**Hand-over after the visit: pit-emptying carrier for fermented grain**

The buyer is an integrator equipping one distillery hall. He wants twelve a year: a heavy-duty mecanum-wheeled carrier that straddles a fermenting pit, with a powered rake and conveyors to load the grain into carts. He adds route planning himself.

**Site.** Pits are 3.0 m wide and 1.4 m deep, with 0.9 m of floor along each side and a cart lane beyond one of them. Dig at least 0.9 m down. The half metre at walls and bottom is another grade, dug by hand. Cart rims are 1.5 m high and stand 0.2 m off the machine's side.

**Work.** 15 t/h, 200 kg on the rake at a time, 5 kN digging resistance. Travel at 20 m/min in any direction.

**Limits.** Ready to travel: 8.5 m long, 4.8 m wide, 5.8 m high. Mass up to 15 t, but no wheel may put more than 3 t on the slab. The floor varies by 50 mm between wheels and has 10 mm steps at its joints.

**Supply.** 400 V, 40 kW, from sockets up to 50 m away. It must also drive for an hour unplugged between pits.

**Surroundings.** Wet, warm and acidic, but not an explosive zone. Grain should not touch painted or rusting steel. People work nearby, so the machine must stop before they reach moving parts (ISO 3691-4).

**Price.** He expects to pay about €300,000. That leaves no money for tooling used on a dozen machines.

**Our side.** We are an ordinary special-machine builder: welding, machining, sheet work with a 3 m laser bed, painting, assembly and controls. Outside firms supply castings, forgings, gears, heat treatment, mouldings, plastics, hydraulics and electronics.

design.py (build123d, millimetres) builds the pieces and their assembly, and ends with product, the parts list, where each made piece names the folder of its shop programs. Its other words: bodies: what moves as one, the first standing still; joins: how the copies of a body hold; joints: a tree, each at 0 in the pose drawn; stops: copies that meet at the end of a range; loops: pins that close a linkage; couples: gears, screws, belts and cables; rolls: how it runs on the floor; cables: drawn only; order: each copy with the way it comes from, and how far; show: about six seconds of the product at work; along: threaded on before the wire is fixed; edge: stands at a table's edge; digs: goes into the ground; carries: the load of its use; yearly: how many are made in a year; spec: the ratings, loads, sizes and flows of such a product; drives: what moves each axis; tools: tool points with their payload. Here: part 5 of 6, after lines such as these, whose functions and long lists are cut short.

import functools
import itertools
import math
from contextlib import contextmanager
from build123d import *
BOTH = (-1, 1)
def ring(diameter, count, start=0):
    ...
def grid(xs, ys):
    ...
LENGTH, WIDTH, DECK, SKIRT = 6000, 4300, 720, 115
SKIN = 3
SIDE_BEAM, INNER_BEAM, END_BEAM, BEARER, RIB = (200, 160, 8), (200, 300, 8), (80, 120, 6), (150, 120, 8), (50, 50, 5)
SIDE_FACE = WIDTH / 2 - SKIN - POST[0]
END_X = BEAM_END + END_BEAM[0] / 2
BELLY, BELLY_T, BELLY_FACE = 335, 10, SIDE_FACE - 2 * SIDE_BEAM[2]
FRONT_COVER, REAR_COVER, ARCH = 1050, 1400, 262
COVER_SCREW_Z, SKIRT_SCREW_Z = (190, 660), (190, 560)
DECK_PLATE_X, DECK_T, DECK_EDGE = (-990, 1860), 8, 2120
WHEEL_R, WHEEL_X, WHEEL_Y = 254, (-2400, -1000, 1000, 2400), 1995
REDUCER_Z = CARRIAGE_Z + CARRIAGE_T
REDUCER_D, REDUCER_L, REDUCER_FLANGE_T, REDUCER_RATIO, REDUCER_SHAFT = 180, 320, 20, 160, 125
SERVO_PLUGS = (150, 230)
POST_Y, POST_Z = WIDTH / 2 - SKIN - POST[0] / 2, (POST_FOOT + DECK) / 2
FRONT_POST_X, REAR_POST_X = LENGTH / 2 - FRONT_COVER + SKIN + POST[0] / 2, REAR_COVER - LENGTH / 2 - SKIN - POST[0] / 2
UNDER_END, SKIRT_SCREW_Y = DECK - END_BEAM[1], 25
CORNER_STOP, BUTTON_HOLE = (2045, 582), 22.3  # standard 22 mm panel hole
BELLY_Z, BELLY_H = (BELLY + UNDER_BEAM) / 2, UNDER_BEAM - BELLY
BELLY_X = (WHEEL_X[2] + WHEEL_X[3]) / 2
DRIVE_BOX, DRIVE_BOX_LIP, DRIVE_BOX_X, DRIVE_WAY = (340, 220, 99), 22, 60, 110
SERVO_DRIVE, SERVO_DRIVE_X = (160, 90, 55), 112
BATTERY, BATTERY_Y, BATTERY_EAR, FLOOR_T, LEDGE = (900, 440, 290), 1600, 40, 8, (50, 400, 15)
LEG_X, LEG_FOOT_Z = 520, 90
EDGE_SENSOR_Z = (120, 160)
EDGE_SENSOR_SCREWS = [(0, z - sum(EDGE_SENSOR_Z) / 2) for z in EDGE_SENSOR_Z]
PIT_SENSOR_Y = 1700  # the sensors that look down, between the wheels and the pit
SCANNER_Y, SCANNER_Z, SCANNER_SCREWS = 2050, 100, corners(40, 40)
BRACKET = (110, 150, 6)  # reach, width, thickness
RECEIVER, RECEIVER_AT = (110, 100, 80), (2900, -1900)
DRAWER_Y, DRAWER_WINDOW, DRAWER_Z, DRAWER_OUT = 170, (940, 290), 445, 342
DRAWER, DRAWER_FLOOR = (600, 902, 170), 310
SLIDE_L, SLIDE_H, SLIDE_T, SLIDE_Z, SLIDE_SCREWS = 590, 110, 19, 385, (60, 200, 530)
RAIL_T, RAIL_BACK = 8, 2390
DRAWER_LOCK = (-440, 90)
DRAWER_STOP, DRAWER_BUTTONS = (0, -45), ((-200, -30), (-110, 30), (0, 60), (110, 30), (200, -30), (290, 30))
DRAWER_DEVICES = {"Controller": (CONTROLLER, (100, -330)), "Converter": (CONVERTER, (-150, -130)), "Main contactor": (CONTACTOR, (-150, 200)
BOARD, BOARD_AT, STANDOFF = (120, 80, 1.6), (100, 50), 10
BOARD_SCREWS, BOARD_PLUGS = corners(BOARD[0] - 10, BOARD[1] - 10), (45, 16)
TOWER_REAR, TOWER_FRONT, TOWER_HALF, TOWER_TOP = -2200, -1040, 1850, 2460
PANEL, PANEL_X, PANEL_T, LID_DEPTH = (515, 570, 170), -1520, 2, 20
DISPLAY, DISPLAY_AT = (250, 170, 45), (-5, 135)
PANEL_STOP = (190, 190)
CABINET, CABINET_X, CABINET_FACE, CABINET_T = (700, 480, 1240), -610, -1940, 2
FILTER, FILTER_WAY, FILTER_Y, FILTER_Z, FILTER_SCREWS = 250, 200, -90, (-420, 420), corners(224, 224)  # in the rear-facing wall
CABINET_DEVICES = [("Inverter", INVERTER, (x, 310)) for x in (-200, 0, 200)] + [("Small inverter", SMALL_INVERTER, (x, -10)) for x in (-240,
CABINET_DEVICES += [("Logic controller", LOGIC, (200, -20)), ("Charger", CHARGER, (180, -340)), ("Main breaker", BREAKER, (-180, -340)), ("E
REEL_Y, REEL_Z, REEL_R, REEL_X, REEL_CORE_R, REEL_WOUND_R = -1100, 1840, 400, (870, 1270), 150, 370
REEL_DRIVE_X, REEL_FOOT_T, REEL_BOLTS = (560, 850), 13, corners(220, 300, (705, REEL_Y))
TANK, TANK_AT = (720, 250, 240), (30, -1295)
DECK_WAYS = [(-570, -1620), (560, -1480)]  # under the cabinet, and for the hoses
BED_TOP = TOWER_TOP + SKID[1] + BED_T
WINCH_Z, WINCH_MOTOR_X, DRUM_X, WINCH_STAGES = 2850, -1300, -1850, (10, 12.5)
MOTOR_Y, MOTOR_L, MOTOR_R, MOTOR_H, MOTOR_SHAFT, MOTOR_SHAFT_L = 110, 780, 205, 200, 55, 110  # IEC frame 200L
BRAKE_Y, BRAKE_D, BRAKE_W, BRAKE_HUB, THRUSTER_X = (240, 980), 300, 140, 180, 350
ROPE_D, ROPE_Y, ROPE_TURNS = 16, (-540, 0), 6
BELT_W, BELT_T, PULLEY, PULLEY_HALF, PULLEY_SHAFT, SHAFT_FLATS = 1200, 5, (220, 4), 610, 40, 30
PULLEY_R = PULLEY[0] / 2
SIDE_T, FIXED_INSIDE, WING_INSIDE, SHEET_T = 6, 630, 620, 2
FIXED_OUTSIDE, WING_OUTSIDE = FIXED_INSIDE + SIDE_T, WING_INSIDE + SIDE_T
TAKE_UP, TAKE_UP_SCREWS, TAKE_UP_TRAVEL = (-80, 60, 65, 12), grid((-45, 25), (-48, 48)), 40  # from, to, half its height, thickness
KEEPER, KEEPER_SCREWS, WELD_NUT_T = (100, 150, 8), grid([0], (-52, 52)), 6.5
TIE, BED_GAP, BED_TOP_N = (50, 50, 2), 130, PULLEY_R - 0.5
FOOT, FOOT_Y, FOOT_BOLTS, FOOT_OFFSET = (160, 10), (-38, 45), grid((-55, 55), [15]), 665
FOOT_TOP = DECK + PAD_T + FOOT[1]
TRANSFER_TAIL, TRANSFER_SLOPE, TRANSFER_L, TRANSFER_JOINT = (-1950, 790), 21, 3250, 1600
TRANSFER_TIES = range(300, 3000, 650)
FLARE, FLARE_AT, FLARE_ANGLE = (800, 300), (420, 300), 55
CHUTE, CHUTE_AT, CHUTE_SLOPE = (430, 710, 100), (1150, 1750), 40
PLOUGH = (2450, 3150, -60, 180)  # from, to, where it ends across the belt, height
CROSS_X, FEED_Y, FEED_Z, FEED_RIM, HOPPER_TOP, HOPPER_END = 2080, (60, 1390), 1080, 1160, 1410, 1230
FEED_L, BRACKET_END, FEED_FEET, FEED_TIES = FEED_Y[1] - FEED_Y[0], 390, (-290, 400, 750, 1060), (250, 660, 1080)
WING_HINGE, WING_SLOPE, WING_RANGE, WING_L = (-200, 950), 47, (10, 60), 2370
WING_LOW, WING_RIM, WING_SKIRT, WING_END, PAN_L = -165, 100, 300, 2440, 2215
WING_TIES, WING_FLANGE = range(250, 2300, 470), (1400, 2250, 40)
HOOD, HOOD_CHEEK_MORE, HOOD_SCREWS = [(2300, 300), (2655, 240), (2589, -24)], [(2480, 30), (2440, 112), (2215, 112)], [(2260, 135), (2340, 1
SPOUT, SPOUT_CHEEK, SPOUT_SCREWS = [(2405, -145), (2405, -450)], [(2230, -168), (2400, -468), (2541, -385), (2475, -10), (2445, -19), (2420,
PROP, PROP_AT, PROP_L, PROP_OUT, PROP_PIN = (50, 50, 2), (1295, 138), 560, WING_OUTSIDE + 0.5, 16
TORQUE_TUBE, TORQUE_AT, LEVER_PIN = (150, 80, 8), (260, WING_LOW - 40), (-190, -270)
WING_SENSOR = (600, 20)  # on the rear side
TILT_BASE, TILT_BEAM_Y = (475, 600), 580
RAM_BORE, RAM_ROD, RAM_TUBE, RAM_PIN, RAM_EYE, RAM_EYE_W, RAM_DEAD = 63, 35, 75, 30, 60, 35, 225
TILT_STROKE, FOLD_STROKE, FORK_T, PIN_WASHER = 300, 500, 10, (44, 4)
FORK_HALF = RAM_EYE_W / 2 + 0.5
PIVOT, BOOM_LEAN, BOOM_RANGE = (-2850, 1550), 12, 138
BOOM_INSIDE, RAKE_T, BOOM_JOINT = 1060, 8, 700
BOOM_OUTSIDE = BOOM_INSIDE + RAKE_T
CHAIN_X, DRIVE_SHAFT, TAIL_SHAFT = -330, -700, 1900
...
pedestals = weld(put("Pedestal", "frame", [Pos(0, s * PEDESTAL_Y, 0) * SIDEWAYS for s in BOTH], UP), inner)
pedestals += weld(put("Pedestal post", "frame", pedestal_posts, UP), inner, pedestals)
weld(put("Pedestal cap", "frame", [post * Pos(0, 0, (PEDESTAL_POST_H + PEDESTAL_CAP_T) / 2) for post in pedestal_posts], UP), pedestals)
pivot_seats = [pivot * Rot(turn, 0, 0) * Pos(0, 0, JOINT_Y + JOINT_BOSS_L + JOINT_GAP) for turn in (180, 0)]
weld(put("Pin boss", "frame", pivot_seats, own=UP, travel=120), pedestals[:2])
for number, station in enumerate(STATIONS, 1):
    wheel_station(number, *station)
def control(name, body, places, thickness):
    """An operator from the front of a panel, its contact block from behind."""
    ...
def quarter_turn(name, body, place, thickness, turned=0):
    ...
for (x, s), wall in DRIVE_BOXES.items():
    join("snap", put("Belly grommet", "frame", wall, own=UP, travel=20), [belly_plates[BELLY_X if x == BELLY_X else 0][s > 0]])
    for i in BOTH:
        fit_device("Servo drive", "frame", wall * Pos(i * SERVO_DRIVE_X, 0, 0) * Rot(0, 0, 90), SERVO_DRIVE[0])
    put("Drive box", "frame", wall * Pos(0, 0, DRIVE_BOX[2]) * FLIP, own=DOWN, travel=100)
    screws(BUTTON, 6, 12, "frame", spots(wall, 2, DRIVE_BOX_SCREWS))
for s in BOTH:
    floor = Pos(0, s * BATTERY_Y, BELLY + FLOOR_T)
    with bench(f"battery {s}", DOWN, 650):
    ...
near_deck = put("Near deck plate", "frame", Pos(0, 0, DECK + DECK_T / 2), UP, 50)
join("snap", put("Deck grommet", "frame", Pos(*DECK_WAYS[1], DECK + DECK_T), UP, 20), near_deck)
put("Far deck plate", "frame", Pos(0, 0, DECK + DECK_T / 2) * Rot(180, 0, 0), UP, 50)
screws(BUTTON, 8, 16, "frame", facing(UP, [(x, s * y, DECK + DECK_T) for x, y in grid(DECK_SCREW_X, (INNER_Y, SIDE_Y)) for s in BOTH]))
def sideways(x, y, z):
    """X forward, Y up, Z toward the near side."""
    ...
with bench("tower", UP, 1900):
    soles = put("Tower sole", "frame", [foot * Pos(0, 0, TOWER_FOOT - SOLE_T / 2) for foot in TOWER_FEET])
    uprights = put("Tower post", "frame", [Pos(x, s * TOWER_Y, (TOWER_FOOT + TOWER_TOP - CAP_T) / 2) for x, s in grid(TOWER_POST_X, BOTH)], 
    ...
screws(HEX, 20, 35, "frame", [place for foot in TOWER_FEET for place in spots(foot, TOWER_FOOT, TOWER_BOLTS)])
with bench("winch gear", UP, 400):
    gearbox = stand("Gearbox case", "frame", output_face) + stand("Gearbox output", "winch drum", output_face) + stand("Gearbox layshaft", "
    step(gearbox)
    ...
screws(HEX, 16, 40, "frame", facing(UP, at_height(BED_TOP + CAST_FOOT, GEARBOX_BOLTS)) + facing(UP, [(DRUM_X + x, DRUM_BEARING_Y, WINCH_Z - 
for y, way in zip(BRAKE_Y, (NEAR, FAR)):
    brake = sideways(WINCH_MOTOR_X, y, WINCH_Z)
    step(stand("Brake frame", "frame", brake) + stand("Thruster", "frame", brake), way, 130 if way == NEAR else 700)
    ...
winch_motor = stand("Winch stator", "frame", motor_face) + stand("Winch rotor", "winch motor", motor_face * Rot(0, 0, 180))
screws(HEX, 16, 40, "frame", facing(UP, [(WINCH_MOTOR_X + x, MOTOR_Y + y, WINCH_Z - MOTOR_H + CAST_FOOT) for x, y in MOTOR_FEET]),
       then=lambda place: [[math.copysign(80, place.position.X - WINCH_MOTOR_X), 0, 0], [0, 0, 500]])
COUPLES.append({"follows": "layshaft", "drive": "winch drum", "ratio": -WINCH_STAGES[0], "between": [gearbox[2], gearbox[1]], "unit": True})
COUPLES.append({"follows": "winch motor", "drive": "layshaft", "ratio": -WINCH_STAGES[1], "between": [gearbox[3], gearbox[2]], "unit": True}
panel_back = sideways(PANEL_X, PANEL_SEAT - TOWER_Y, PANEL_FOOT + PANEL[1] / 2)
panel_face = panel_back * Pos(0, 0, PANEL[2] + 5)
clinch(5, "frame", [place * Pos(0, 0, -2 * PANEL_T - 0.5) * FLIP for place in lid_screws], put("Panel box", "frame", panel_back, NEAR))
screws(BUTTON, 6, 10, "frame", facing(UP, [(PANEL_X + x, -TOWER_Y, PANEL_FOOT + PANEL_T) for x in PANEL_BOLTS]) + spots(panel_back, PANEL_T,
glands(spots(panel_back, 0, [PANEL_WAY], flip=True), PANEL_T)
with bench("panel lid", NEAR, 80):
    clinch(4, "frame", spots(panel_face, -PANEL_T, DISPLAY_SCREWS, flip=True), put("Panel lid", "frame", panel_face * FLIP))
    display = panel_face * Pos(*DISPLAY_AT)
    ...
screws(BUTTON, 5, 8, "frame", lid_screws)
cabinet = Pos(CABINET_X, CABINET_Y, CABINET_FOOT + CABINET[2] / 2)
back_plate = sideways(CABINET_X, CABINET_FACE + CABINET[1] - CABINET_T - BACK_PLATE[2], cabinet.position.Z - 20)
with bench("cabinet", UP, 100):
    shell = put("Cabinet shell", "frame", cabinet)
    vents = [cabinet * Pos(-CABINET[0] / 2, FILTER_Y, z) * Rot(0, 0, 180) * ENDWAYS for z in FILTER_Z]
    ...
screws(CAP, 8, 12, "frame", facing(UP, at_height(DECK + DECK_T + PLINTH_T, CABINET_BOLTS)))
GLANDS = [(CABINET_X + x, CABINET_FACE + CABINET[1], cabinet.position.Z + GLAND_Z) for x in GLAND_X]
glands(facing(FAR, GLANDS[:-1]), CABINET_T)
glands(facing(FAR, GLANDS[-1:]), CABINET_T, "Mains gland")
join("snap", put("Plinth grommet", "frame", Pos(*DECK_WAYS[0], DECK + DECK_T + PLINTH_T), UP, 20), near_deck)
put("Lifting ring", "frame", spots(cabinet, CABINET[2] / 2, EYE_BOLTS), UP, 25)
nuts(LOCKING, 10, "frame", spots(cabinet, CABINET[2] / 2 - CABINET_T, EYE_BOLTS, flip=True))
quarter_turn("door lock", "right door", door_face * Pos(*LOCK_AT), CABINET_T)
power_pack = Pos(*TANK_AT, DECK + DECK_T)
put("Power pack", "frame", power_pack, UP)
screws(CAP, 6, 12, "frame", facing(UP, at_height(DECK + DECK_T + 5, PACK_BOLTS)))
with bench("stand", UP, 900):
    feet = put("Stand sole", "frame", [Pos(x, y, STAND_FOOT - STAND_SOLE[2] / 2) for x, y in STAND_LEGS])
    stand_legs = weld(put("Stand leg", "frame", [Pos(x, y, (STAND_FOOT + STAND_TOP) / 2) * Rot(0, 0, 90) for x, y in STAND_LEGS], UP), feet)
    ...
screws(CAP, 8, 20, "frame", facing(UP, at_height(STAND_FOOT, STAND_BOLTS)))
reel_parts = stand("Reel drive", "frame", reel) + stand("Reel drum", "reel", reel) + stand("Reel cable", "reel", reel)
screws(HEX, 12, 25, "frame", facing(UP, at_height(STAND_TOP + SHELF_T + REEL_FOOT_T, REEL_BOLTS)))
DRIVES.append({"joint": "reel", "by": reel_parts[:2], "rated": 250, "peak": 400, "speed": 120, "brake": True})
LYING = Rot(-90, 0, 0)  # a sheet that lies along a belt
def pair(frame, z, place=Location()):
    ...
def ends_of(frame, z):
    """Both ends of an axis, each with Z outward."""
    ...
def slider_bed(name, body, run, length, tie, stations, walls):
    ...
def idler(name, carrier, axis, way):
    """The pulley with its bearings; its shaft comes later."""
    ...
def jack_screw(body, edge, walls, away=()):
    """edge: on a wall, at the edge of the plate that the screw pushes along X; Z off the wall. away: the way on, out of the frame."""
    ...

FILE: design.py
def idler_shaft(axis, spacers=True):
    if spacers:
        put("Shaft bush", "frame", ends_of(axis, PULLEY_HALF), heading(axis, FAR), 350)
    put("Idler shaft", "frame", axis, heading(axis), 2 * FIXED_OUTSIDE + 20)
    put("Idler plate", "frame", ends_of(axis, FIXED_OUTSIDE + KEEPER[2] / 2), own=UP, travel=30)
    screws(CAP, 6, 16, "frame", [place for end in ends_of(axis, FIXED_OUTSIDE) for place in spots(end, KEEPER[2], KEEPER_SCREWS)])
    screws(HEX, 12, 25, "frame", ends_of(axis, FIXED_OUTSIDE + KEEPER[2]))


def belt_drive(name, carrier, run, length, outside, follower, pulley, walls, core="Drum motor core"):
    axis = run * Pos(length, 0)
    faces = ends_of(axis, outside)
    weld(put("Weld nut", carrier, [place for face in faces for place in spots(face, -SIDE_T, TAKE_UP_SCREWS, flip=True)], heading(run, FRONT), 250), walls)
    motor = stand(core, carrier, axis) + stand("Drum motor shell", name, axis)
    step(motor, heading(run, FRONT), 250)
    put("Drum plate", carrier, ends_of(axis, outside + TAKE_UP[3] / 2), own=UP, travel=30)
    screws(HEX, 8, 25, carrier, [place for face in faces for place in spots(face, TAKE_UP[3], TAKE_UP_SCREWS)])
    for face in faces:
        jack_screw(carrier, face * Pos(TAKE_UP[0], 0), walls)
    band = put(name.capitalize(), carrier, run, in_place="wound")  # laid round its drums and spliced there
    joint(name, "hinge", carrier, axis)
    COUPLES.append({"follows": follower, "drive": name, "between": [pulley, motor[1]], "belt": band[0]})
    DRIVES.append({"joint": name, "by": motor, "rated": 500, "peak": 900, "speed": 310, "brake": True})  # the "brake" is the drum motor's backstop


def bolt_feet(feet):
    for foot in feet:
        screws(HEX, 12, 25, "frame", spots(foot, FOOT[1], FOOT_BOLTS))

def ram(name, kind, stroke, carrier, moved, base, tip, way):
    """A cylinder between two pins, which base and tip give with Z along the pin."""
    length = (tip.position - base.position).length
    frame, out = Location(Plane(base.position, x_dir=tip.position - base.position, z_dir=heading(base))), length - stroke - RAM_DEAD
    parts = stand(f"{kind} barrel", f"{name} barrel", frame) + stand(f"{kind} rod", f"{name} rod", frame * Pos(out, 0, 0))
    step(parts, way, 120)
    joint(f"{name} barrel", "hinge", carrier, frame)
    joint(f"{name} rod", "slide", f"{name} barrel", frame, FRONT, range=[round(-out, 2), round(stroke - out, 2)])
    LOOPS.append({"between": [f"{name} rod", moved], "at": point(tip, 0, 0, 0), "axis": heading(tip)})
    return parts, frame


def pin_end(body, places):
    put("Pin washer", body, [place * Pos(0, 0, PIN_WASHER[1] / 2) for place in places], own=UP, travel=20)
    screws(HEX, 10, 20, body, [place * Pos(0, 0, PIN_WASHER[1]) for place in places])


across = Pos(CROSS_X, 0, 0) * ENDWAYS
feed = across * Pos(FEED_Y[0], FEED_Z)
with bench("feed conveyor", path=[[0, 0, 20], [2000, 0, 0]]):
    walls = put("Foot bracket", "frame", pair(across, FIXED_INSIDE + SIDE_T / 2))
    walls += weld(put("Feed side", "frame", pair(across, FIXED_INSIDE + SIDE_T / 2), FAR), walls)
    slider_bed("Feed bed", "frame", feed, FEED_L, "Cross tie", FEED_TIES, walls)
    weld(put("Hopper end", "frame", Pos(CROSS_X, HOPPER_END, (HOPPER_SILL + HOPPER_TOP) / 2) * SIDEWAYS, UP), walls)
    shoes = weld(put("Conveyor foot", "frame", [foot * Pos(0, 0, FOOT[1] / 2) for foot in CROSS_FEET], DOWN), walls)
    gussets = weld(put("Feed gusset", "frame", [Pos(CROSS_X + s * FIXED_OUTSIDE, y, FOOT_TOP) * Rot(0, 0, 90 - 90 * s) * SIDEWAYS for y, s in grid(FEED_FEET[1:], BOTH)], own=FRONT), walls, shoes)
    weld(put("Feed flange", "frame", [Pos(CROSS_X + s * (FIXED_OUTSIDE + GUSSET[1] / 2 + 5), (HOPPER_END + BRACKET_END) / 2, FEED_RIM - SIDE_T / 2) for s in BOTH], UP), walls[2:], gussets)
    pulley = idler("feed idler", "frame", feed, NEAR)
    idler_shaft(feed)
    belt_drive("feed belt", "frame", feed, FEED_L, FIXED_OUTSIDE, "feed idler", pulley, walls)
bolt_feet(CROSS_FEET)

transfer = sideways(TRANSFER_TAIL[0], 0, TRANSFER_TAIL[1]) * Rot(0, 0, TRANSFER_SLOPE)
with bench("transfer conveyor", path=[[0, 0, 52], [-3600, 0, 0]]):
    walls = put("Transfer tail side", "frame", pair(transfer, FIXED_INSIDE + SIDE_T / 2))
    walls += weld(put("Transfer head side", "frame", pair(transfer, FIXED_INSIDE + SIDE_T / 2), FRONT), walls)
    slider_bed("Transfer bed", "frame", transfer, TRANSFER_L, "Cross tie", TRANSFER_TIES, walls)
    weld(put("Conveyor foot", "frame", [foot * Pos(0, 0, FOOT[1] / 2) for foot in TRANSFER_FEET], DOWN), walls)
    flares = [transfer * Pos(FLARE_AT[0] + FLARE[0] / 2, FLARE_AT[1], s * FIXED_OUTSIDE) * Rot(s * FLARE_ANGLE, 0, 0) * Pos(0, FLARE[1] / 2, -s * SKIN / 2) for s in BOTH]
    weld(put("Hopper flare", "frame", flares, heading(transfer, FAR)), walls)
    chute = Pos(CHUTE_AT[0], 0, CHUTE_AT[1]) * Rot(0, CHUTE_SLOPE, 0)
    chute_tie = weld(put("Cross tie", "frame", chute * along_y(100, 0, -TIE[1] / 2), FRONT), walls)
    weld(put("Chute", "frame", chute * Pos(0, FIXED_INSIDE - CHUTE[1] / 2, 0), FRONT), walls, chute_tie)
    plough_foot = PULLEY_R + BELT_T + 3
    plough = transfer * Pos(sum(PLOUGH[:2]) / 2, plough_foot + PLOUGH[3] / 2, FIXED_INSIDE - 3 - PLOUGH_RUN[1] / 2) * Rot(0, math.degrees(math.atan2(*PLOUGH_RUN[::-1])), 0)
    blade = put("Plough", "frame", plough, UP)
    weld(put("Cross tie", "frame", [transfer * Pos(x, plough_foot + PLOUGH[3] + TIE[1] / 2) for x in (PLOUGH[0] + 100, PLOUGH[1] - 100)], UP), walls, blade)
    pulley = idler("transfer idler", "frame", transfer, heading(transfer, REAR))
    idler_shaft(transfer)
    belt_drive("transfer belt", "frame", transfer, TRANSFER_L, FIXED_OUTSIDE, "transfer idler", pulley, walls)
bolt_feet(TRANSFER_FEET)

wing = Pos(CROSS_X, *WING_HINGE) * Rot(0, 0, 180) * ENDWAYS * Rot(0, 0, WING_SLOPE)
with bench("wing", path=[[0, -60, 60], [0, 0, 1200]]):
    walls = put("Wing side", "wing", pair(wing, WING_INSIDE + SIDE_T / 2))
    slider_bed("Wing bed", "wing", wing, WING_L, "Wing tie", WING_TIES, walls)
    pans = weld(put("Wing pan", "wing", pair(wing, WING_INSIDE / 2 + 0.25, Pos(PAN_L / 2, WING_LOW + SHEET_T / 2) * LYING), heading(wing, NEAR)), walls)
    weld(put("Seam strip", "wing", wing * Pos(sum(SEAM_STRIP[:2]) / 2, WING_LOW - SKIN / 2) * LYING, heading(wing, NEAR)), pans)
    torque_tube = weld(put("Torque tube", "wing", wing * Pos(*TORQUE_AT), heading(wing, NEAR)), walls)
    weld(put("Tilt lever", "wing", pair(wing, FORK_HALF + FORK_T / 2), heading(wing, NEAR)), torque_tube)
    for n in (WING_LOW + SIDE_T / 2, WING_RIM):
        weld(put("Wing flange", "wing", pair(wing, WING_OUTSIDE + WING_FLANGE[2] / 2, Pos(sum(WING_FLANGE[:2]) / 2, n) * LYING), heading(wing, FRONT)), walls)
    hubs = weld(put("Wing boss", "wing", ends_of(wing, PULLEY_HALF), own=UP, travel=50), walls)
    join("press", put("Shaft bush", "wing", ends_of(wing, PULLEY_HALF), own=UP, travel=50), hubs)
    pulley = idler("wing idler", "wing", wing, heading(wing, REAR))
    belt_drive("wing belt", "wing", wing, WING_L, WING_OUTSIDE, "wing idler", pulley, walls, "Wing motor core")
    spout = wing * Pos(*SPOUT[0]) * Rot(0, 0, math.degrees(math.atan2(SPOUT[1][1] - SPOUT[0][1], SPOUT[1][0] - SPOUT[0][0]))) * Pos(math.dist(*SPOUT) / 2, SHEET_T / 2) * LYING
    for name, place, fixings, way in (("Spout", spout, SPOUT_SCREWS, (1, -1, 0)), ("Hood", wing, HOOD_SCREWS, FAR)):
        with bench(name.lower(), heading(wing, Vector(way).normalized()), 300):
            sheet = put(name, "wing", place)
            for k, cheek in enumerate(weld(put(f"{name} cheek", "wing", pair(wing, HOOD_HALF + SKIN / 2), heading(wing, Vector(way).normalized())), sheet)):
                clinch(6, "wing", [ends_of(wing * Pos(*p), HOOD_HALF)[k] * FLIP for p in fixings], [cheek])
        screws(BUTTON, 6, 16, "wing", [end for p in fixings for end in ends_of(wing * Pos(*p), WING_OUTSIDE)])
    wing_sensor = ends_of(wing * Pos(*WING_SENSOR), WING_OUTSIDE)[1]
    fit_device("Inclinometer", "wing", wing_sensor, TILT_SENSOR[0])
idler_shaft(across * Pos(*WING_HINGE), spacers=False)
joint("wing", "hinge", "frame", wing, range=[angle - WING_SLOPE for angle in WING_RANGE])
tilt_base, tilt_tip = across * Pos(*TILT_BASE) * FLIP, wing * Pos(*LEVER_PIN)
tilt_parts, tilt_frame = ram("tilt", "Tilt", TILT_STROKE, "frame", "wing", tilt_base, tilt_tip, DOWN)
for body, pin in (("frame", tilt_base), ("wing", tilt_tip)):
    put("Fork pin", body, pin * Pos(0, 0, FORK_W / 2), heading(pin), FORK_W + 10)
    pin_end(body, ends_of(pin, FORK_W / 2)[:1])
DRIVES.append({"joint": "wing", "by": tilt_parts, "rated": 12000, "peak": 14000, "speed": 4, "brake": True})  # the "brake" is the load-holding valve

prop = Pos((wing * Pos(*PROP_AT)).position)
with bench("prop", path=[[0, 0, -300], [0, -1700, 0]]):
    prop_bar = put("Prop bar", "prop", prop * along_x(0, 0, PROP[1] / 2 - PROP_L))
    weld(put("Prop leg", "prop", [prop * Pos(s * (PROP_OUT + PROP[0] / 2), 0, (30 - PROP_L) / 2) for s in BOTH], UP), prop_bar)
put("Prop bolt", "wing", ends_of(wing * Pos(*PROP_AT), WING_OUTSIDE), own=UP, travel=70)
for end in ends_of(wing * Pos(*PROP_AT), WING_INSIDE):
    nuts(LOCKING, 12, "wing", end * FLIP, path=[list(heading(end, (0, 0, -20))), list(heading(wing, (0, 400, 0)))])
joint("prop", "hinge", "wing", wing * Pos(*PROP_AT), slack=True)


def lapped(name, body, frame, p, q, z):
    """A tube on each side of the rake, from p to q."""
    return [copy for s in BOTH for copy in put(name, body, frame * between(p, q, s * z), heading(frame, (0, 0, -s if z < HEAD_INSIDE or HEAD_OUTSIDE + 50 < z < BOOM_INSIDE else s)), 80)]


def cross_bolts(body, hubs):
    screws(CAP, CROSS_BOLT, HUB_D, body, [hub_place * Pos(HUB_D / 2, 0, HUB_BOLT_Z - 20) * Rot(0, 90, 0) for hub_place in hubs])


def hubbed(name, body, place, way, travel, shrouded=False):
    with bench(f"{name.lower()} {len(PLACES.get(name, [])) + 1}", way, travel):
        hub_copy = put("Shaft hub", body, place)
        plate = weld(put(name, body, place, own=DOWN, travel=40), hub_copy)
        if shrouded:
            weld(put("Sprocket shroud", body, place * Pos(0, 0, -(WHEEL_T + SHROUD_T) / 2), own=DOWN, travel=40), plate)
    return plate[0]


def rake_bearings(carrier, body, axis, inside):
    """Gives the places of the collars' set screws."""
    seats = [end * FLIP for end in ends_of(axis, inside)]
    for seat in seats:
        unit = stand("Flanged housing", carrier, seat) + stand("Flanged ring", body, seat)
        step(unit, heading(seat), 250)
        screws(HEX, 16, 50, carrier, spots(seat, -RAKE_T, FLANGED_BOLTS, flip=True))
        nuts(LOCKING, 16, carrier, spots(seat, FLANGED_T, FLANGED_BOLTS), 250)
    return [seat * Pos(*COLLAR_SCREW) * Rot(0, 90, 0) for seat in seats]


def chain_drive(name, carrier, plane, shaft_at, motor_at, chain, tensioner):
    """Gear motor, pinion, chain and wheel on the side plate whose outer face is plane."""
    face, wheel_place = plane * Pos(*motor_at, -MOTOR_PLATE_T), plane * Pos(*shaft_at, DRIVE_CHAIN_OUT)
    motor = stand("Gear motor case", carrier, face) + stand("Gear motor shaft", f"{name} motor", face)
    step(motor, heading(face, DOWN), 80)
    screws(HEX, 12, 30, carrier, spots(face, -16, GEAR_MOTOR_BOLTS, flip=True),
           then=lambda place: [[round(v / 3, 1) for v in place.position - (face * Pos(0, 0, -16)).position], list(heading(face, (0, 0, -900)))])
    pinion = put("Pinion", f"{name} motor", face * Pos(0, 0, PINION_Z), heading(face), 50)
    screws(GRUB, 8, 16, f"{name} motor", [face * Pos(-GEAR_MOTOR_SHAFT / 2 - 16, 0, PINION_Z + 15) * Rot(0, -90, 0)])
    wheel = hubbed("Chain wheel", name, wheel_place, heading(face), 90)
    cross_bolts(name, [wheel_place])
    band = put(chain, carrier, wheel_place * Rot(0, 0, math.degrees(math.atan2(motor_at[1] - shaft_at[1], motor_at[0] - shaft_at[0]))), in_place="wound")  # closed with its joining link
    put("Chain tensioner", carrier, tensioner, own=FAR, travel=30)
    screws(CAP, 8, 12, carrier, spots(tensioner, 4, TENSIONER_SCREWS))
    joint(name, "hinge", carrier, plane * Pos(*shaft_at), heading(plane.inverse() * pivot))
    joint(f"{name} motor", "hinge", carrier, face, heading(plane.inverse() * pivot))
    COUPLES.append({"follows": f"{name} motor", "drive": name, "between": [pinion[0], wheel], "belt": band[0]})
    DRIVES.append({"joint": name, "by": motor, "rated": 3200, "peak": 5000, "speed": 123, "brake": True})
    return face


def joint_pins(body, seats):
    """Each seat is the inner face of a pin boss, Z toward the pin's head."""
    put("Joint pin", body, [seat * Pos(0, 0, JOINT_BOSS_L) for seat in seats], own=UP, travel=JOINT_PIN_L + 10)
    screws(GRUB, 10, 20, body, [seat * Pos(JOINT_PIN / 2 + 20, 0, PIN_LOCK_Z) * Rot(0, 90, 0) for seat in seats])
    tips = [seat * Pos(0, 0, JOINT_BOSS_L - JOINT_PIN_L) * FLIP for seat in seats]
    put("Joint washer", body, [tip * Pos(0, 0, WASHER_T / 2) for tip in tips], own=UP, travel=600)
    screws(CAP, 8, 20, body, [place for tip in tips for place in spots(tip, WASHER_T, PIN_SCREWS)])


boom = pivot * Rot(0, 0, BOOM_LEAN)
knee = boom * Pos(*KNEE) * Rot(0, 0, -BOOM_LEAN)
boom_front, chord_z = heading(boom, FRONT), BOOM_INSIDE - CHORD[0] / 2
with bench("boom", REAR, 1200):
    walls = put("Boom foot plate", "boom", pair(boom, BOOM_INSIDE + RAKE_T / 2))
    walls += weld(put("Boom top plate", "boom", pair(boom, BOOM_INSIDE + RAKE_T / 2), heading(boom, FAR)), walls)
    for name, x, end in zip(("Back chord", "Front chord"), CHORD_X, CHORD_END):
        weld(lapped(name, "boom", boom, (x, CHORD_START), (x, end), chord_z), walls)
    rung_x = CHORD_X[1] - CHORD[0] / 2 - RUNG[0] / 2
    rungs = weld(put("Boom rung", "boom", [boom * Pos(rung_x, y) for y in RUNG_Y[::-1]], heading(boom, FAR), 100), walls)
    nose = boom * Pos(CHAIN_X, DRIVE_SHAFT)
    nose_rung = weld(put("Boom rung", "boom", nose * Pos(0, (NOSE_TUBE[0] + RUNG[0]) / 2), heading(boom, NEAR), 400), walls)
    rails = weld(put("Deck rail", "boom", [boom * between(*grid([CHORD_X[1]], DECK_RAIL), z) for z in DECK_RAIL_Y], boom_front), rungs)
    weld(put("Chain rail", "boom", [boom * between(*grid([rung_x + (RUNG[0] + CHAIN_RAIL[1]) / 2], CHAIN_RAIL_Y), s * CHAIN_Y) for s in BOTH], boom_front), rungs)
    nose_tube = weld(put("Nose tube", "boom", nose, heading(boom, NEAR), 400), nose_rung)
    weld(put("Rake deck", "boom", boom * between(*grid([CHORD_X[1] + CHORD[0] / 2 + SKIN / 2], (DRIVE_SHAFT, TAIL_SHAFT)), 0) * Rot(90, 0, 0), boom_front), rails, nose_tube)
    weld(put("Boom brace", "boom", boom * Pos(*FOLD_BASE), boom_front), walls)
    struts = weld(lapped("Lower strut", "boom", boom, *STRUTS[0], chord_z) + lapped("Upper strut", "boom", boom, *STRUTS[1], chord_z), walls)
    bail = put("Bail", "boom", boom * Pos(*BAIL), boom_front)
    weld(put("Bail plate", "boom", pair(boom * Pos(*BAIL), BOOM_INSIDE + RAKE_T / 2), boom_front), struts, bail)
    feelers = weld(lapped("Feeler", "boom", boom, *FEELER_ENDS, BOOM_OUTSIDE + FEELER[0] / 2), walls)
    feeler_ends = [boom * between(*FEELER_ENDS, s * (BOOM_OUTSIDE + FEELER[0] / 2)) * Pos(0, 0, round(math.dist(*FEELER_ENDS)) / 2 + RAKE_T / 2) for s in BOTH]
    weld(put("Feeler shoe", "boom", feeler_ends, own=UP, travel=50), feelers)
    weld(put("Motor plate", "boom", boom * Pos(*BOOM_MOTOR, MOTOR_PLATE_T / 2 - BOOM_OUTSIDE) * Rot(0, 0, 90), boom_front), walls)
    weld(put("Boom stub", "boom", ends_of(boom * Pos(*FOLD_BASE), 0), own=UP, travel=80), walls)
    bosses = weld(put("Bush boss", "boom", ends_of(boom, JOINT_Y) + ends_of(knee, JOINT_Y), own=UP, travel=120), walls)
    weld(put("Knee rib", "boom", [boom * Pos(KNEE[0], 0, s * BOOM_OUTSIDE) * Location(Plane((0, 0, 0), x_dir=FAR, z_dir=(s, 0, 0))) for s in BOTH], own=FAR, travel=80), walls)
    join("press", put("Joint bush", "boom", ends_of(boom, JOINT_Y + JOINT_BOSS_L) + [end * FLIP for end in ends_of(knee, JOINT_Y)], own=UP, travel=120), bosses)
    sprockets = []
    for body, y, shaft, way in (("rake chain", DRIVE_SHAFT, "Drive shaft", NEAR), ("tail shaft", TAIL_SHAFT, "Tail shaft", FAR)):
        axis = boom * Pos(CHAIN_X, y)
        collars = rake_bearings("boom", body, axis, BOOM_INSIDE)
        hubs = [end * Rot(180, 0, 0) for end in ends_of(axis, CHAIN_Y)]
        sprockets += [hubbed("Rake sprocket", body, place, heading(boom, way), 300, shrouded=True) for place in hubs]
        put(shaft, body, axis, NEAR, 2400)
        screws(GRUB, 10, 10, body, collars)
        cross_bolts(body, hubs)
    for wall in ends_of(boom * Pos(CHAIN_X, TAIL_SHAFT - FLANGED / 2) * Rot(0, 0, 90), BOOM_INSIDE):
        jack_screw("boom", wall * Rot(180, 0, 0), walls, [list(heading(wall, (0, 0, -80))), list(heading(boom, (-600, 0, 0)))])
    loop = nose * Rot(0, 0, 90)
    chains = put("Rake chain", "boom", pair(loop, CHAIN_Y), in_place="wound")
    for seat in (loop * place for place in FLIGHT_PLACES):
        under_brace = math.dist(tuple(seat.position), point(boom, *FOLD_BASE, 0)) < 170
        way_out = lambda _: [list(heading(boom, (0, -110, 0)))] * under_brace + [list(heading(seat, (0, 300, 0)))]
        put("Flight", "boom", seat * Pos(-FLIGHT[0] / 2, 0), path=[list(heading(seat, (0, 12, 0))), *way_out(seat)])
        screws(HEX, 8, 12, "boom", [seat * Pos(0, FLIGHT[2], s * FLIGHT_BOLT_Y) * Rot(-90, 0, 0) for s in BOTH], then=way_out)
    boom_sensor = boom * Pos(*BOOM_SENSOR, -BOOM_OUTSIDE) * Rot(180, 0, 0)
    fit_device("Inclinometer", "boom", boom_sensor, TILT_SENSOR[0])
    far_wall = boom * Rot(180, 0, 0) * Pos(0, 0, BOOM_OUTSIDE)
    boom_motor = chain_drive("rake chain", "boom", far_wall, (CHAIN_X, -DRIVE_SHAFT), (BOOM_MOTOR[0], -BOOM_MOTOR[1]), "Boom drive chain", boom * BOOM_TENSIONER * Pos(0, 0, -BOOM_OUTSIDE) * FLIP)
joint("boom", "hinge", "frame", pivot, range=[0, BOOM_RANGE])
joint("tail shaft", "hinge", "boom", boom * Pos(CHAIN_X, TAIL_SHAFT))
COUPLES.append({"follows": "tail shaft", "drive": "rake chain", "between": [sprockets[2], sprockets[0]], "belt": chains[0]})
joint_pins("frame", pivot_seats)
join("linked", put("Rope eye", "boom", [boom * Pos(*BAIL, -y) for y in ROPE_Y], in_place="wound"), bail)
COUPLES.append({"follows": "winch drum", "drive": "boom", "ratio": 5.9, "cable": True})  # the mean: the rope's lever changes as the boom swings
DRIVES.append({"joint": "boom", "by": winch_motor, "rated": 45000, "peak": 65000, "speed": 5, "brake": True})

knee_seats = [end * FLIP for end in ends_of(knee, JOINT_Y - JOINT_GAP)]
rotor = knee * Pos(*ROTOR)
with bench("head", UP, 1200):
    walls = put("Head plate", "head", pair(knee, HEAD_INSIDE + RAKE_T / 2))
    weld(put("Head brace", "head", knee * Pos(*FOLD_EYE), DOWN, 400), walls)
    knee_chords, *_ = [weld(lapped(name, "head", knee, p, q, HEAD_INSIDE - CHORD[0] / 2), walls) for name, (p, q) in HEAD_CHORDS.items()]
    apron = knee * Pos(*APRON_AT) * Rot(0, 0, APRON_ANGLE)
    apron_beam = weld(put("Apron beam", "head", apron * Pos(APRON_BEAM_AT, (APRON[2] + RUNG[0]) / 2), heading(apron, FAR)), knee_chords)
    weld(put("Apron", "head", apron * Pos(APRON[0] / 2, 0) * LYING, heading(apron, FRONT), 1000), apron_beam)
    girder = between(HEAD_FOOT, HEAD_WAIST, 0)
    rungs = weld(put("Head rung", "head", [knee * Pos(*p) * Rot(0, 0, math.degrees(math.atan2(*heading(girder)[1::-1]))) for p in HEAD_RUNGS], (0.88, 0, -0.47)), walls)
    weld(put("Girder web", "head", knee * girder * Rot(90, 0, 90), own=UP, travel=100), rungs)
    arms = weld(lapped("Scraper arm", "head", knee, *SCRAPER_ARM, HEAD_OUTSIDE + CHORD[0] / 2), walls)
    shoe_z = HEAD_OUTSIDE + CHORD[0] + SHOE[0] / 2
    weld(put("Scraper shoe", "head", knee * between(towards(SHOE_AT, HEAD_TOP, 50), towards(SHOE_AT, HEAD_TOP, -50), -shoe_z), FAR, 50), arms)
    weld(put("Scraper block", "head", knee * between(*BLOCK_AT, shoe_z), NEAR, 50), arms)
    weld(put("Side guard", "head", knee * Pos(0, 0, HEAD_OUTSIDE + SKIN / 2), NEAR, 50), walls)
    weld(put("Motor plate", "head", knee * Pos(*HEAD_MOTOR, HEAD_OUTSIDE - MOTOR_PLATE_T / 2), DOWN), walls)
    weld(put("Head stub", "head", ends_of(knee * Pos(*FOLD_EYE), 0), own=UP, travel=200) + put("Pin boss", "head", knee_seats, own=DOWN, travel=120), walls)
    collars = rake_bearings("head", "rotor", rotor, HEAD_INSIDE)
    hubs = [rotor * Pos(0, 0, z) for z in SPIDER_Y]
    with bench("rotor", path=[[0, 0, 1500]]):
        spiders = []
        for place in hubs:
            hub_copy = put("Shaft hub", "rotor", place, UP)
            spiders += weld(put("Spider", "rotor", place * Rot(0, 0, PADDLE_ANGLE), own=DOWN, travel=40), hub_copy)
        blades = [rotor * Rot(0, 0, PADDLE_ANGLE + 360 * k / PADDLES) * Rot(-90, 0, 0) for k in range(PADDLES)]
        bars = weld(put("Comb bar", "rotor", [blade * Pos(COMB_BOLTS[0][0], 0, -COMB_BAR[1] / 2) * Rot(90, 0, 0) for blade in blades], own=FAR, travel=50), spiders)
        weld(put("Paddle", "rotor", [blade * Pos(0, 0, PADDLE_T / 2) for blade in blades], own=UP, travel=50), spiders, bars)
        put("Comb", "rotor", [blade * Pos(0, 0, PADDLE_T + COMB_T / 2) for blade in blades], own=UP, travel=50)
        screws(HEX, 10, 30, "rotor", [place for blade in blades for place in spots(blade, PADDLE_T + COMB_T, COMB_BOLTS)])
    put("Rotor shaft", "rotor", rotor, NEAR, 2200)
    screws(GRUB, 10, 10, "rotor", collars)
    cross_bolts("rotor", hubs)
    head_sensor = knee * Pos(*HEAD_SENSOR, -HEAD_OUTSIDE) * Rot(180, 0, 0)
    fit_device("Inclinometer", "head", head_sensor, TILT_SENSOR[0])
    head_motor = chain_drive("rotor", "head", knee * Pos(0, 0, HEAD_OUTSIDE), ROTOR, HEAD_MOTOR, "Rotor drive chain", knee * HEAD_TENSIONER * Pos(0, 0, HEAD_OUTSIDE))
joint("head", "hinge", "boom", knee, range=[0, FOLD_RANGE])
joint_pins("head", knee_seats)
fold_frames = []
for name, z, way in (("near fold", FOLD_RAM_Y, NEAR), ("far fold", -FOLD_RAM_Y, FAR)):
    fold_parts, fold_frame = ram(name, "Fold", FOLD_STROKE, "boom", "head", boom * Pos(*FOLD_BASE, z) * FLIP, knee * Pos(*FOLD_EYE, z), way)
    fold_frames.append(fold_frame)
pin_end("boom", ends_of(boom * Pos(*FOLD_BASE), STUB_END))
pin_end("head", ends_of(knee * Pos(*FOLD_EYE), STUB_END))
DRIVES.append({"joint": "head", "by": fold_parts, "rated": 13000, "peak": 13000, "speed": 4, "brake": True})


for s, way, front, rear in ((-1, NEAR, "Near front cover", "Near rear cover"), (1, FAR, "Far front cover", "Far rear cover")):
    put(front, "frame", Pos(LENGTH / 2 - FRONT_COVER, s * WIDTH / 2, 0), way, 100)
    put(rear, "frame", Pos(REAR_COVER - LENGTH / 2, s * WIDTH / 2, 0) * Rot(0, 0, 180), way, 100)
    screws(BUTTON, 6, 10, "frame", facing(way, [(x, s * WIDTH / 2, z) for x, z in grid((END_X, FRONT_POST_X, REAR_POST_X, -END_X), COVER_SCREW_Z)])
           + facing(REAR, [(LENGTH / 2 - FRONT_COVER, s * POST_Y, z) for z in COVER_SCREW_Z]) + facing(FRONT, [(REAR_COVER - LENGTH / 2, s * POST_Y, z) for z in COVER_SCREW_Z]))
    for e, out in ((1, FRONT), (-1, REAR)):
        with bench(f"skirt {e} {s}", out, 60):
            put("End skirt", "frame", outward(e * (LENGTH - SKIN) / 2, s))
            control("Stop button", "frame", facing(out, [(e * LENGTH / 2, s * CORNER_STOP[0], CORNER_STOP[1])]), SKIN)
        screws(BUTTON, 6, 10, "frame", facing(out, [(e * LENGTH / 2, s * y, z) for y, z in END_SKIRT_SCREWS]))
put("Front skirt", "frame", outward((LENGTH - SKIN) / 2, 1), FRONT, 60)
screws(BUTTON, 6, 10, "frame", facing(FRONT, [(LENGTH / 2, y, z) for y, z in FRONT_SKIRT_SCREWS]))
fit_device("Receiver", "frame", Pos(*RECEIVER_AT, DECK + DECK_T), RECEIVER[0])
for corner in scanner_corners:
    seat = corner * Pos(BRACKET[0] / 2, 0, SCANNER_Z)
    step(stand("Scanner base", "frame", seat) + stand("Scanner hood", "frame", seat), UP, 30)
    screws(CAP, 5, 12, "frame", spots(seat, -BRACKET[2], SCANNER_SCREWS, flip=True))
for s in BOTH:
    seat = Location(Plane((LEG_X, s * (SIDE_FACE + RIB[1]), sum(EDGE_SENSOR_Z) / 2), x_dir=(-s, 0, 0), z_dir=(0, s, 0)))
    put("Edge sensor", "frame", seat, own=UP, travel=30)
    screws(CAP, 5, 30, "frame", spots(seat, 24, EDGE_SENSOR_SCREWS))
for e, s in grid(BOTH, BOTH):  # these look down, inboard of the wheels
    seat = Location(Plane((e * END_X, s * PIT_SENSOR_Y, UNDER_END), x_dir=FRONT, z_dir=DOWN))
    put("Edge sensor", "frame", seat, own=UP, travel=30)
    screws(CAP, 5, 30, "frame", spots(seat, 24, EDGE_SENSOR_SCREWS))

drawer_floor = Pos(LENGTH / 2 + DRAWER_OUT - DRAWER[0] / 2, DRAWER_Y, DRAWER_FLOOR)
drawer_face = Pos(LENGTH / 2 + DRAWER_OUT + SKIN, DRAWER_Y, DRAWER_Z) * ENDWAYS
slides = []
for s in BOTH:
    rail = Location(Plane((SLIDE_X, DRAWER_Y + s * DRAWER_WINDOW[0] / 2, SLIDE_Z), x_dir=FRONT, z_dir=(0, -s, 0)))
    slides = stand("Outer slide", "frame", rail) + stand("Inner slide", "drawer", rail * Pos(DRAWER_OUT, 0, 0))
    step(slides, heading(rail), 30)
    screws(CAP, 6, 14, "frame", spots(rail, -RAIL_T, grid(SLIDE_SCREWS, [0]), flip=True))

with bench("drawer", FRONT, 650):
    drawer = put("Drawer", "drawer", drawer_floor)
    drawer_front = weld(put("Drawer front", "drawer", drawer_face * Pos(0, 0, -SKIN / 2), FRONT, 30), drawer)
    control("Stop button", "drawer", spots(drawer_face, 0, [DRAWER_STOP]), SKIN)
    control("Push button", "drawer", spots(drawer_face, 0, DRAWER_BUTTONS), SKIN)
    quarter_turn("drawer lock", "drawer", drawer_face * Pos(*DRAWER_LOCK), SKIN, turned=90)
    clinch(5, "drawer", spots(drawer_floor, 0, DRAWER_DEVICE_SCREWS, flip=True), drawer)
    for name, (size, centre) in DRAWER_DEVICES.items():
        fit_device(name, "drawer", drawer_floor * Pos(*centre, SKIN), size[0])
    put("Board pillar", "drawer", spots(drawer_floor, SKIN, STANDOFFS), UP, 20)
    put("Stop loop board", "drawer", drawer_floor * Pos(*BOARD_AT, SKIN + STANDOFF), UP, 30)
    screws(CAP, 3, 6, "drawer", spots(drawer_floor, SKIN + STANDOFF + BOARD[2], STANDOFFS))
for s in BOTH:
    screws(BUTTON, 6, 12, "drawer", facing((0, -s, 0), [(SLIDE_X + DRAWER_OUT + x, DRAWER_Y + s * (DRAWER[1] / 2 - SKIN), SLIDE_Z) for x in SLIDE_SCREWS]))
joint("drawer", "slide", "frame", drawer_face, range=[-DRAWER_OUT, 0])
STOPS += [{"joint": "drawer", "at": 0, "between": slides[::-1]}, {"joint": "drawer", "at": -DRAWER_OUT, "between": [drawer_front[0], "Front skirt-1"]}]


# ---- Cables, hoses and ropes
def route(d, *stations, finish="black rubber"):
    """A cable from corner to corner, bent at 3.5 diameters. A body's name holds for the corners that follow it."""
    body, corners_on = "frame", []
    for station in stations:
        if isinstance(station, str):
            body = station
        else:
            corners_on.append((body, Vector(*station)))
    legs = [q - p for (_, p), (_, q) in zip(corners_on, corners_on[1:])]
    entry = lambda on, p, leg: [on, [round(v, 1) for v in p], [round(v, 4) + 0 for v in leg.normalized()]]
    through = [entry(*corners_on[0], legs[0])]
    for (on, p), before, after in zip(corners_on[1:], legs, legs[1:]):
        reach = max(3.5 * d * math.tan(math.radians(before.get_angle(after)) / 2), d)
        through += [entry(on, p - before.normalized() * reach, before), entry(on, p + after.normalized() * reach, after)]
    through.append(entry(*corners_on[-1], legs[-1]))
    CABLES.append({"d": d, "finish": finish, "through": [now for k, now in enumerate(through) if not k or math.dist(now[1], through[k - 1][1]) > 1]})


LANE_Z, LOOP_Z = 385, 404  # under the inner beams
PLUG_TOP = WHEEL_R + 75
BATTERY_LEAD, EARTH_LEAD = "orange rubber", "#9ab51e rubber"
DRAWER_BACK = LENGTH / 2 + DRAWER_OUT - DRAWER[0]


def from_drive(box_x, side, i, z, inboard, offset=10):
    """Out of a servo drive, through the belly plate."""
    face, y, x = box_x + i * (SERVO_DRIVE_X - SERVO_DRIVE[1] / 2), side * (BELLY_FACE + 40), box_x + i * offset
    return (face, y, BELLY_Z + z), (x, y, BELLY_Z + z), (x, side * inboard, BELLY_Z + z)


def into_drawer(lane, turn, end):
    """From a lane under an inner beam, round a slack bend and over the drawer's back, down on to a unit."""
    x, y, z = point(drawer_floor, *end)
    return (turn, lane, LANE_Z), (turn, y, LANE_Z), "drawer", (DRAWER_BACK - 250, y, 530), (x, y, 530), (x, y, z)


def into_controller(lane, k):
    (length, _, _), (x, y) = DRAWER_DEVICES["Controller"]
    turn, face = 1700 + 15 * k, point(drawer_floor, x - length / 2, y + 25 * (k - 2.5), 205)
    return (turn, lane, LOOP_Z), (turn, face[1], LOOP_Z), "drawer", (DRAWER_BACK - 250, face[1], face[2]), face


def on_device(name, dx=0, dy=0):
    size, (x, y) = DRAWER_DEVICES[name]
    return x + dx, y + dy, SKIN + size[2]


def board_plug(i, j):
    return BOARD_AT[0] + i * BOARD_PLUGS[0], BOARD_AT[1] + j * BOARD_PLUGS[1], SKIN + STANDOFF + 14


for side in BOTH:
    for box_x, i, wheel_x in ((DRIVE_BOX_X, -1, WHEEL_X[1]), (DRIVE_BOX_X, 1, WHEEL_X[0]), (BELLY_X, -1, WHEEL_X[2]), (BELLY_X, 1, WHEEL_X[3])):
        lift = f"suspension {STATIONS.index((wheel_x, side)) + 1}"
        for d, plug, z, lane in zip((16, 8), SERVO_PLUGS, (8, 30), (1180, 1158)):  # power with brake, encoder
            plug_y = side * (WHEEL_Y - REDUCER_Z - REDUCER_L - plug)
            if box_x == BELLY_X:
                run = [*from_drive(box_x, side, i, z, 1700), (box_x + 10 * i, side * 1500, LANE_Z), (box_x + 10 * i, plug_y, LANE_Z)]
            else:
                pass_x, aside = -570 - 20 * i - z / 2, 1900 - 15 * i
                run = [*from_drive(box_x, side, i, z, aside), (pass_x, side * aside, BELLY_Z + z), (pass_x, side * 1500, LANE_Z)]
                run += [(pass_x, plug_y, LANE_Z)] if i < 0 else [(pass_x, side * lane, LANE_Z), (-1500, side * lane, LANE_Z), (-1900, plug_y, LANE_Z)]
            route(d, *run, lift, (wheel_x, plug_y, LANE_Z + 1), (wheel_x, plug_y, PLUG_TOP))
    socket = (BATTERY[0] / 2 + 25, side * BATTERY_Y - 80, BELLY + FLOOR_T + 130)
    route(28, socket, (590, *socket[1:]), (590, side * 1370, LANE_Z), (590, side * 990, LANE_Z), *into_drawer(side * 990, 1850, on_device("Main fuse", 0, 15 * side)), finish=BATTERY_LEAD)
    for k, box_x in enumerate((BELLY_X, DRIVE_BOX_X)):  # 48 V, 24 V, CAN and safe torque off in one sheath, and on from drive to drive
        lane, low = side * (1025 + 28 * k), BELLY_Z - 24
        start = (box_x - SERVO_DRIVE_X + SERVO_DRIVE[1] / 2, side * (BELLY_FACE + 40), low), (box_x, side * (BELLY_FACE + 5), low)
        run = [(box_x, side * 1900, low), (box_x, side * 1600, LANE_Z - 22), (box_x, lane, LANE_Z - 22)] if k == 0 else [(box_x, side * 1900, low), (640, side * 1900, LANE_Z), (640, lane, LANE_Z)]
        route(22, *start, *run, *into_drawer(lane, 1890 + 30 * k, on_device("Main contactor", 30 - 60 * k, side * (33 - 22 * k))))
        route(16, *[(box_x + i * (SERVO_DRIVE_X - SERVO_DRIVE[1] / 2), side * (BELLY_FACE + 30), BELLY_Z + 62) for i in BOTH])
    stops = [(e * (LENGTH / 2 - SKIN - 32), side * CORNER_STOP[0], CORNER_STOP[1] - 15) for e in BOTH]
    drop = lambda stop, x: [stop, (*stop[:2], LOOP_Z), (x, side * 1900, LOOP_Z)]
    route(6, *drop(stops[0], -2850), (-2850, side * 1205, LOOP_Z), (2830, side * 1205, LOOP_Z), *drop(stops[1], 2830)[::-1])
    route(6, (stops[1][0] + 6, stops[1][1] - side * 8, stops[1][2]), (stops[1][0] + 6, stops[1][1] - side * 8, LANE_Z), (2860, side * 1900, LANE_Z), (2860, side * 1100, LANE_Z),
          *into_drawer(side * 1100, 1960, board_plug(-1, side)))
    eye = (LEG_X + 20, side * (SIDE_FACE + RIB[1] + 12), sum(EDGE_SENSOR_Z) / 2)
    route(5, eye, (LEG_X + 60, *eye[1:]), (LEG_X + 60, eye[1], 300), (LEG_X + 60, side * 2000, 300), (LEG_X + 60, side * 2000, BELLY_Z - 8), *from_drive(DRIVE_BOX_X, side, 1, -8, 2000, 32)[::-1])
    for e, box_x, pass_x in ((1, BELLY_X, 1800), (-1, DRIVE_BOX_X, -630)):  # the pit-edge sensors that look down
        eye = (e * (END_X - 20), side * PIT_SENSOR_Y, UNDER_END - 12)
        route(5, eye, (e * 2800, *eye[1:]), (e * 2800, eye[1], LOOP_Z), (e * 2800, side * 1225, LOOP_Z), (pass_x, side * 1225, LOOP_Z), (pass_x, side * 1500, LOOP_Z), (pass_x, side * 1930, BELLY_Z - 8),
              *from_drive(box_x, side, e, -8, 1930, 32)[::-1])
    for k, e in [(2, -1)] if side > 0 else [(0, -1), (1, 1)]:  # the scanners stand at both rear corners and the near front
        end_x, in_x = e * (LENGTH / 2 + BRACKET[0] / 2), e * 2880
        route(6, (end_x, side * (SCANNER_Y - 35), 120), (end_x, side * 1940, 120), (end_x, side * 1880, 90), (in_x, side * 1880, 90), (in_x, side * 1880, LOOP_Z), (in_x, side * 1215, LOOP_Z),
              *into_controller(side * 1215, k))
route(6, (RECEIVER_AT[0], RECEIVER_AT[1] + RECEIVER[1] / 2, DECK + 50), (RECEIVER_AT[0], -1780, DECK + 50), (RECEIVER_AT[0], -1780, LOOP_Z), (RECEIVER_AT[0], -1120, LOOP_Z), *into_controller(-1120, 3))
in_drawer = lambda *spots_in: ("drawer", *(point(drawer_floor, *p) for p in spots_in))
route(8, *in_drawer((-70, -130, 30), (0, -130, 30), (0, -240, 30)))  # 24 V to the controller
route(6, *in_drawer((-230, -130, 35), (-270, -130, 35), (-270, 330, 35), (-210, 330, 35)))  # 48 V to the converter, from before the contactor
route(20, *in_drawer((-150, 240, 35), (-150, 300, 35)), finish=BATTERY_LEAD)
for side, end in ((-1, (-95, 185, 70)), (1, (-70, -100, 40))):  # the board's output to the contactor's coil, and its supply
    plug = board_plug(1, side)
    route(5, *in_drawer(plug, (*plug[:2], 115), (0, end[1], 115), (0, *end[1:]), end))
behind = lambda x, y, depth=46: point(drawer_face, x, y, -SKIN - depth)
route(6, *in_drawer(board_plug(-1, -1), (*board_plug(-1, -1)[:2], DRAWER_Z + DRAWER_STOP[1] - DRAWER_FLOOR)), behind(*DRAWER_STOP, 100), behind(*DRAWER_STOP))  # in series with the near corners' stops
route(8, *in_drawer((200, -240, 105), (200, DRAWER_BUTTONS[0][0], 105)), behind(*DRAWER_BUTTONS[0]))  # the loom of the push buttons


def on_unit(unit, dx=0, dy=0, out=0):
    _, size, (x, y) = CABINET_DEVICES[unit]
    return point(back_plate, x + dx, y + dy, size[2] + out)


def from_cabinet(k, unit, y=-1375):
    """From the front of a unit on the back plate, out through gland k."""
    (x, _, z), start, front = GLANDS[k], on_unit(unit, 8 * (k - 4.5)), -1775 - 12 * k
    return start, (start[0], front, start[2]), (x, front, z), (x, y, z)


def under_deck(unit, dx, dy):
    start, (x, y) = on_unit(unit, 0, -40), DECK_WAYS[0]
    return start, (start[0], -1770, start[2]), (x + dx, -1770, 960), (x + dx, y + dy, 850)


def along_tower(k, unit, to_y, y):
    """From gland k up to the tower's front beam, and along its face."""
    x, z = TOWER_FRONT + 12, TOWER_TOP - 140 + 20 * (k - 2)
    return *from_cabinet(k, unit, y), (x, y, z), (x, to_y, z)


def through_pivot(side, at, *run):
    """Along the axis of a pivot pin, at this place in its bore; run is the way along the tower."""
    x, z = PIVOT[0] + at[0], PIVOT[1] + at[1]
    return *run, (x + 250, run[-1][1], z), (x, run[-1][1], z), (x, side * 960, z), "boom"


IN_PIN = ring(17, 3, 90) + [(0, -13)]
on_boom = lambda x, y, across_y: point(boom, x, y, -across_y)
on_head = lambda x, y, across_y: point(knee, x, y, -across_y)
GLAND_HEIGHT = GLANDS[0][2]
BREAKER_UNIT, EARTH_UNIT = 8, 9
for unit, d in enumerate((12, 12, 16, 9, 9, 9)):  # 400 V to the inverters
    start, end = on_unit(BREAKER_UNIT, 18 * unit - 45, 55), on_unit(unit, 0, -60)
    route(d, start, (start[0], -1745, start[2]), (end[0], -1745, end[2]), end)
route(12, on_unit(BREAKER_UNIT, 50, -20), on_unit(BREAKER_UNIT, 50, -20, 50), on_unit(7, -50, -20, 50), on_unit(7, -50, -20))
fan_back = point(cabinet, 110 - CABINET[0] / 2, FILTER_Y + 96, FILTER_Z[0])
route(6, on_unit(BREAKER_UNIT, -20, -60), (on_unit(BREAKER_UNIT, -20)[0], *fan_back[1:]), fan_back)
route(9, on_unit(BREAKER_UNIT, 50, -60), on_unit(BREAKER_UNIT, 50, -60, 40), on_unit(EARTH_UNIT, 0, -60, 125), on_unit(EARTH_UNIT, 0, -60), finish=EARTH_LEAD)
for k, (body, stud) in enumerate(EARTH_STUDS.items()):
    start = on_unit(EARTH_UNIT, 10 * (k - 1), -90)
    route(5, start, (start[0], -1720 - 20 * k, start[2]), (start[0], -1720 - 20 * k, stud.position.Z), body, point(stud, 0, 0, 90), point(stud, 0, 0, 15), finish=EARTH_LEAD)
way_x, way_y = DECK_WAYS[0]
route(9, *under_deck(EARTH_UNIT, -28, -22), (way_x - 28, way_y - 22, FRAME_EARTH.position.Z), point(FRAME_EARTH, 0, 0, 60), point(FRAME_EARTH, 0, 0, 15), finish=EARTH_LEAD)

panel_way = point(panel_back, *PANEL_WAY, 0)
route(10, *from_cabinet(0, 6), (PANEL_X, -1375, GLAND_HEIGHT), (PANEL_X, -1375, panel_way[2]), point(panel_back, *PANEL_WAY, 60), point(panel_face, *DISPLAY_AT, -DISPLAY[2]))
route(6, point(panel_face, DISPLAY_AT[0] + 80, DISPLAY_AT[1], -DISPLAY[2]), point(panel_face, DISPLAY_AT[0] + 80, DISPLAY_AT[1], -90), point(panel_face, *PANEL_STOP, -90), point(panel_face, *PANEL_STOP, -PANEL_T - 46))
route(14, *through_pivot(-1, IN_PIN[0], *from_cabinet(1, 0, -1362), (-1000, -1362, GLAND_HEIGHT - 40), (-2300, -1362, GLAND_HEIGHT - 40)), on_boom(0, 150, -960), on_boom(40, 620, -960), on_boom(40, 620, -1130),
      on_boom(-440, 1000, -1130), on_boom(-440, 2150, -1130), on_boom(KNEE[0], KNEE[1] - 110, -1220), on_boom(*KNEE, -1220), "head", on_head(0, 0, -800), on_head(450, -160, -700), on_head(780, -460, -463),
      on_head(780, HEAD_MOTOR[1] + 140, -463), point(head_motor, -65, 140, GEAR_MOTOR_BOX[2]))
route(14, *through_pivot(1, IN_PIN[0], *along_tower(2, 1, 1100, -1340), (TOWER_FRONT + 12, 1400, 2250), (-2300, 1400, 2250)), on_boom(20, -120, 800), on_boom(20, BOOM_MOTOR[1] - 140, 583), point(boom_motor, -65, 140, GEAR_MOTOR_BOX[2]))
winch_box = (WINCH_MOTOR_X + 90, MOTOR_Y - 280, WINCH_Z + MOTOR_R + 15)
route(18, *along_tower(3, 2, -720, -1320), (-1000, -720, BED_TOP + 40), (-1000, winch_box[1], BED_TOP + 40), (-1000, *winch_box[1:]), winch_box)
thruster_x, thruster_z = WINCH_MOTOR_X + THRUSTER_X, WINCH_Z - 110
route(10, *along_tower(4, 2, -660, -1300), (thruster_x, -660, BED_TOP + 20), (thruster_x, 80, BED_TOP + 20), (thruster_x, 80, thruster_z), (thruster_x, BRAKE_Y[0] - 80, thruster_z))
route(10, (thruster_x, BRAKE_Y[0] + 80, thruster_z), (thruster_x, BRAKE_Y[1] - 80, thruster_z))
beside_transfer = lambda x, n, y: point(transfer, x, n, -y)
route(12, *along_tower(5, 3, 960, -1280), (TOWER_FRONT + 12, 960, 1200), beside_transfer(1150, 80, 660), beside_transfer(TRANSFER_L - 300, 80, 660), beside_transfer(TRANSFER_L, 0, 740), beside_transfer(TRANSFER_L, 0, DRUM_END))
feed_end = point(feed, FEED_L, 0, -DRUM_END)
route(12, *along_tower(6, 4, 1160, -1260), (TOWER_FRONT + 12, 1160, DECK + 20), (1340, 1160, DECK + 20), (1340, *feed_end[1:]), feed_end)
for k, d, y in ((7, 10, 60), (9, 25, -40)):  # the reel's motor, and the mains from its slip rings
    route(d, *from_cabinet(k, BREAKER_UNIT, REEL_Y + y), (100, REEL_Y + y, REEL_Z - 60), (REEL_DRIVE_X[0] - 130, REEL_Y + y, REEL_Z - 60))
sensor_plug = lambda sensor, side, out=0: point(sensor, 0, side * (TILT_SENSOR[1] / 2 + out), 15)
route(5, *through_pivot(1, IN_PIN[3], *along_tower(8, 6, 1100, -1240), (TOWER_FRONT + 12, 1385, 2270), (-2300, 1385, 2270)), on_boom(220, 0, 960), on_boom(220, 0, 1083), sensor_plug(boom_sensor, 1, 60), sensor_plug(boom_sensor, 1))
route(5, "boom", sensor_plug(boom_sensor, -1), sensor_plug(boom_sensor, -1, 60), on_boom(-440, 1000, 1090), on_boom(-440, 2000, 1130), on_boom(KNEE[0], KNEE[1] - 110, 1180), on_boom(*KNEE, 1180),
      "head", on_head(0, 0, 860), on_head(-60, 160, 860), on_head(-60, 160, 963), sensor_plug(head_sensor, -1, 90), sensor_plug(head_sensor, -1))
route(12, *under_deck(5, -28, 14), (way_x - 28, way_y + 14, LANE_Z + 15), (way_x - 28, -1080, LANE_Z + 15), (2875, -1080, LANE_Z + 15), (2875, -370, LANE_Z + 15), (2875, -370, 1000), (2780, -300, 1300),
      "wing", point(wing, 650, WING_SKIRT + 30, -680), point(wing, 2000, WING_SKIRT + 30, -680), point(wing, WING_L, 0, -740), point(wing, WING_L, 0, -WING_DRUM_END))
route(5, *under_deck(6, -8, 34), (way_x - 8, way_y + 34, LOOP_Z), (way_x - 8, -1135, LOOP_Z), (1280, -1135, LOOP_Z), (1280, -300, LOOP_Z), (1280, -300, DECK + 40), (1380, -300, DECK + 160),
      "wing", sensor_plug(wing_sensor, 1, 80), sensor_plug(wing_sensor, 1))
route(22, *under_deck(7, 26, 0), (way_x + 26, way_y, 560), (-BATTERY[0] / 2, way_y, 560), finish=BATTERY_LEAD)
route(8, *under_deck(6, -4, 10), (way_x - 4, way_y + 10, LOOP_Z), (way_x - 4, -1100, LOOP_Z), *into_controller(-1100, 4))

valves = lambda face, y, z: point(power_pack, VALVE_BLOCK[face], y, TANK[2] + z)
hose_x, hose_y = DECK_WAYS[1]
pump_lead, valve_lead = valves(1, -110, 105), valves(1, -110, 20)
route(18, pump_lead, (hose_x + 30, *pump_lead[1:]), (hose_x + 30, hose_y, 900), (hose_x + 30, hose_y, 500), (hose_x + 30, -BATTERY_Y - 110, 500), (BATTERY[0] / 2 + 25, -BATTERY_Y - 110, 500), finish=BATTERY_LEAD)
route(10, *under_deck(6, 0, -32), (way_x, way_y - 32, 675), (hose_x - 10, way_y - 32, 675), (hose_x - 10, hose_y - 36, 675), (hose_x - 10, hose_y - 36, 850), (hose_x - 60, *valve_lead[1:]), valve_lead)
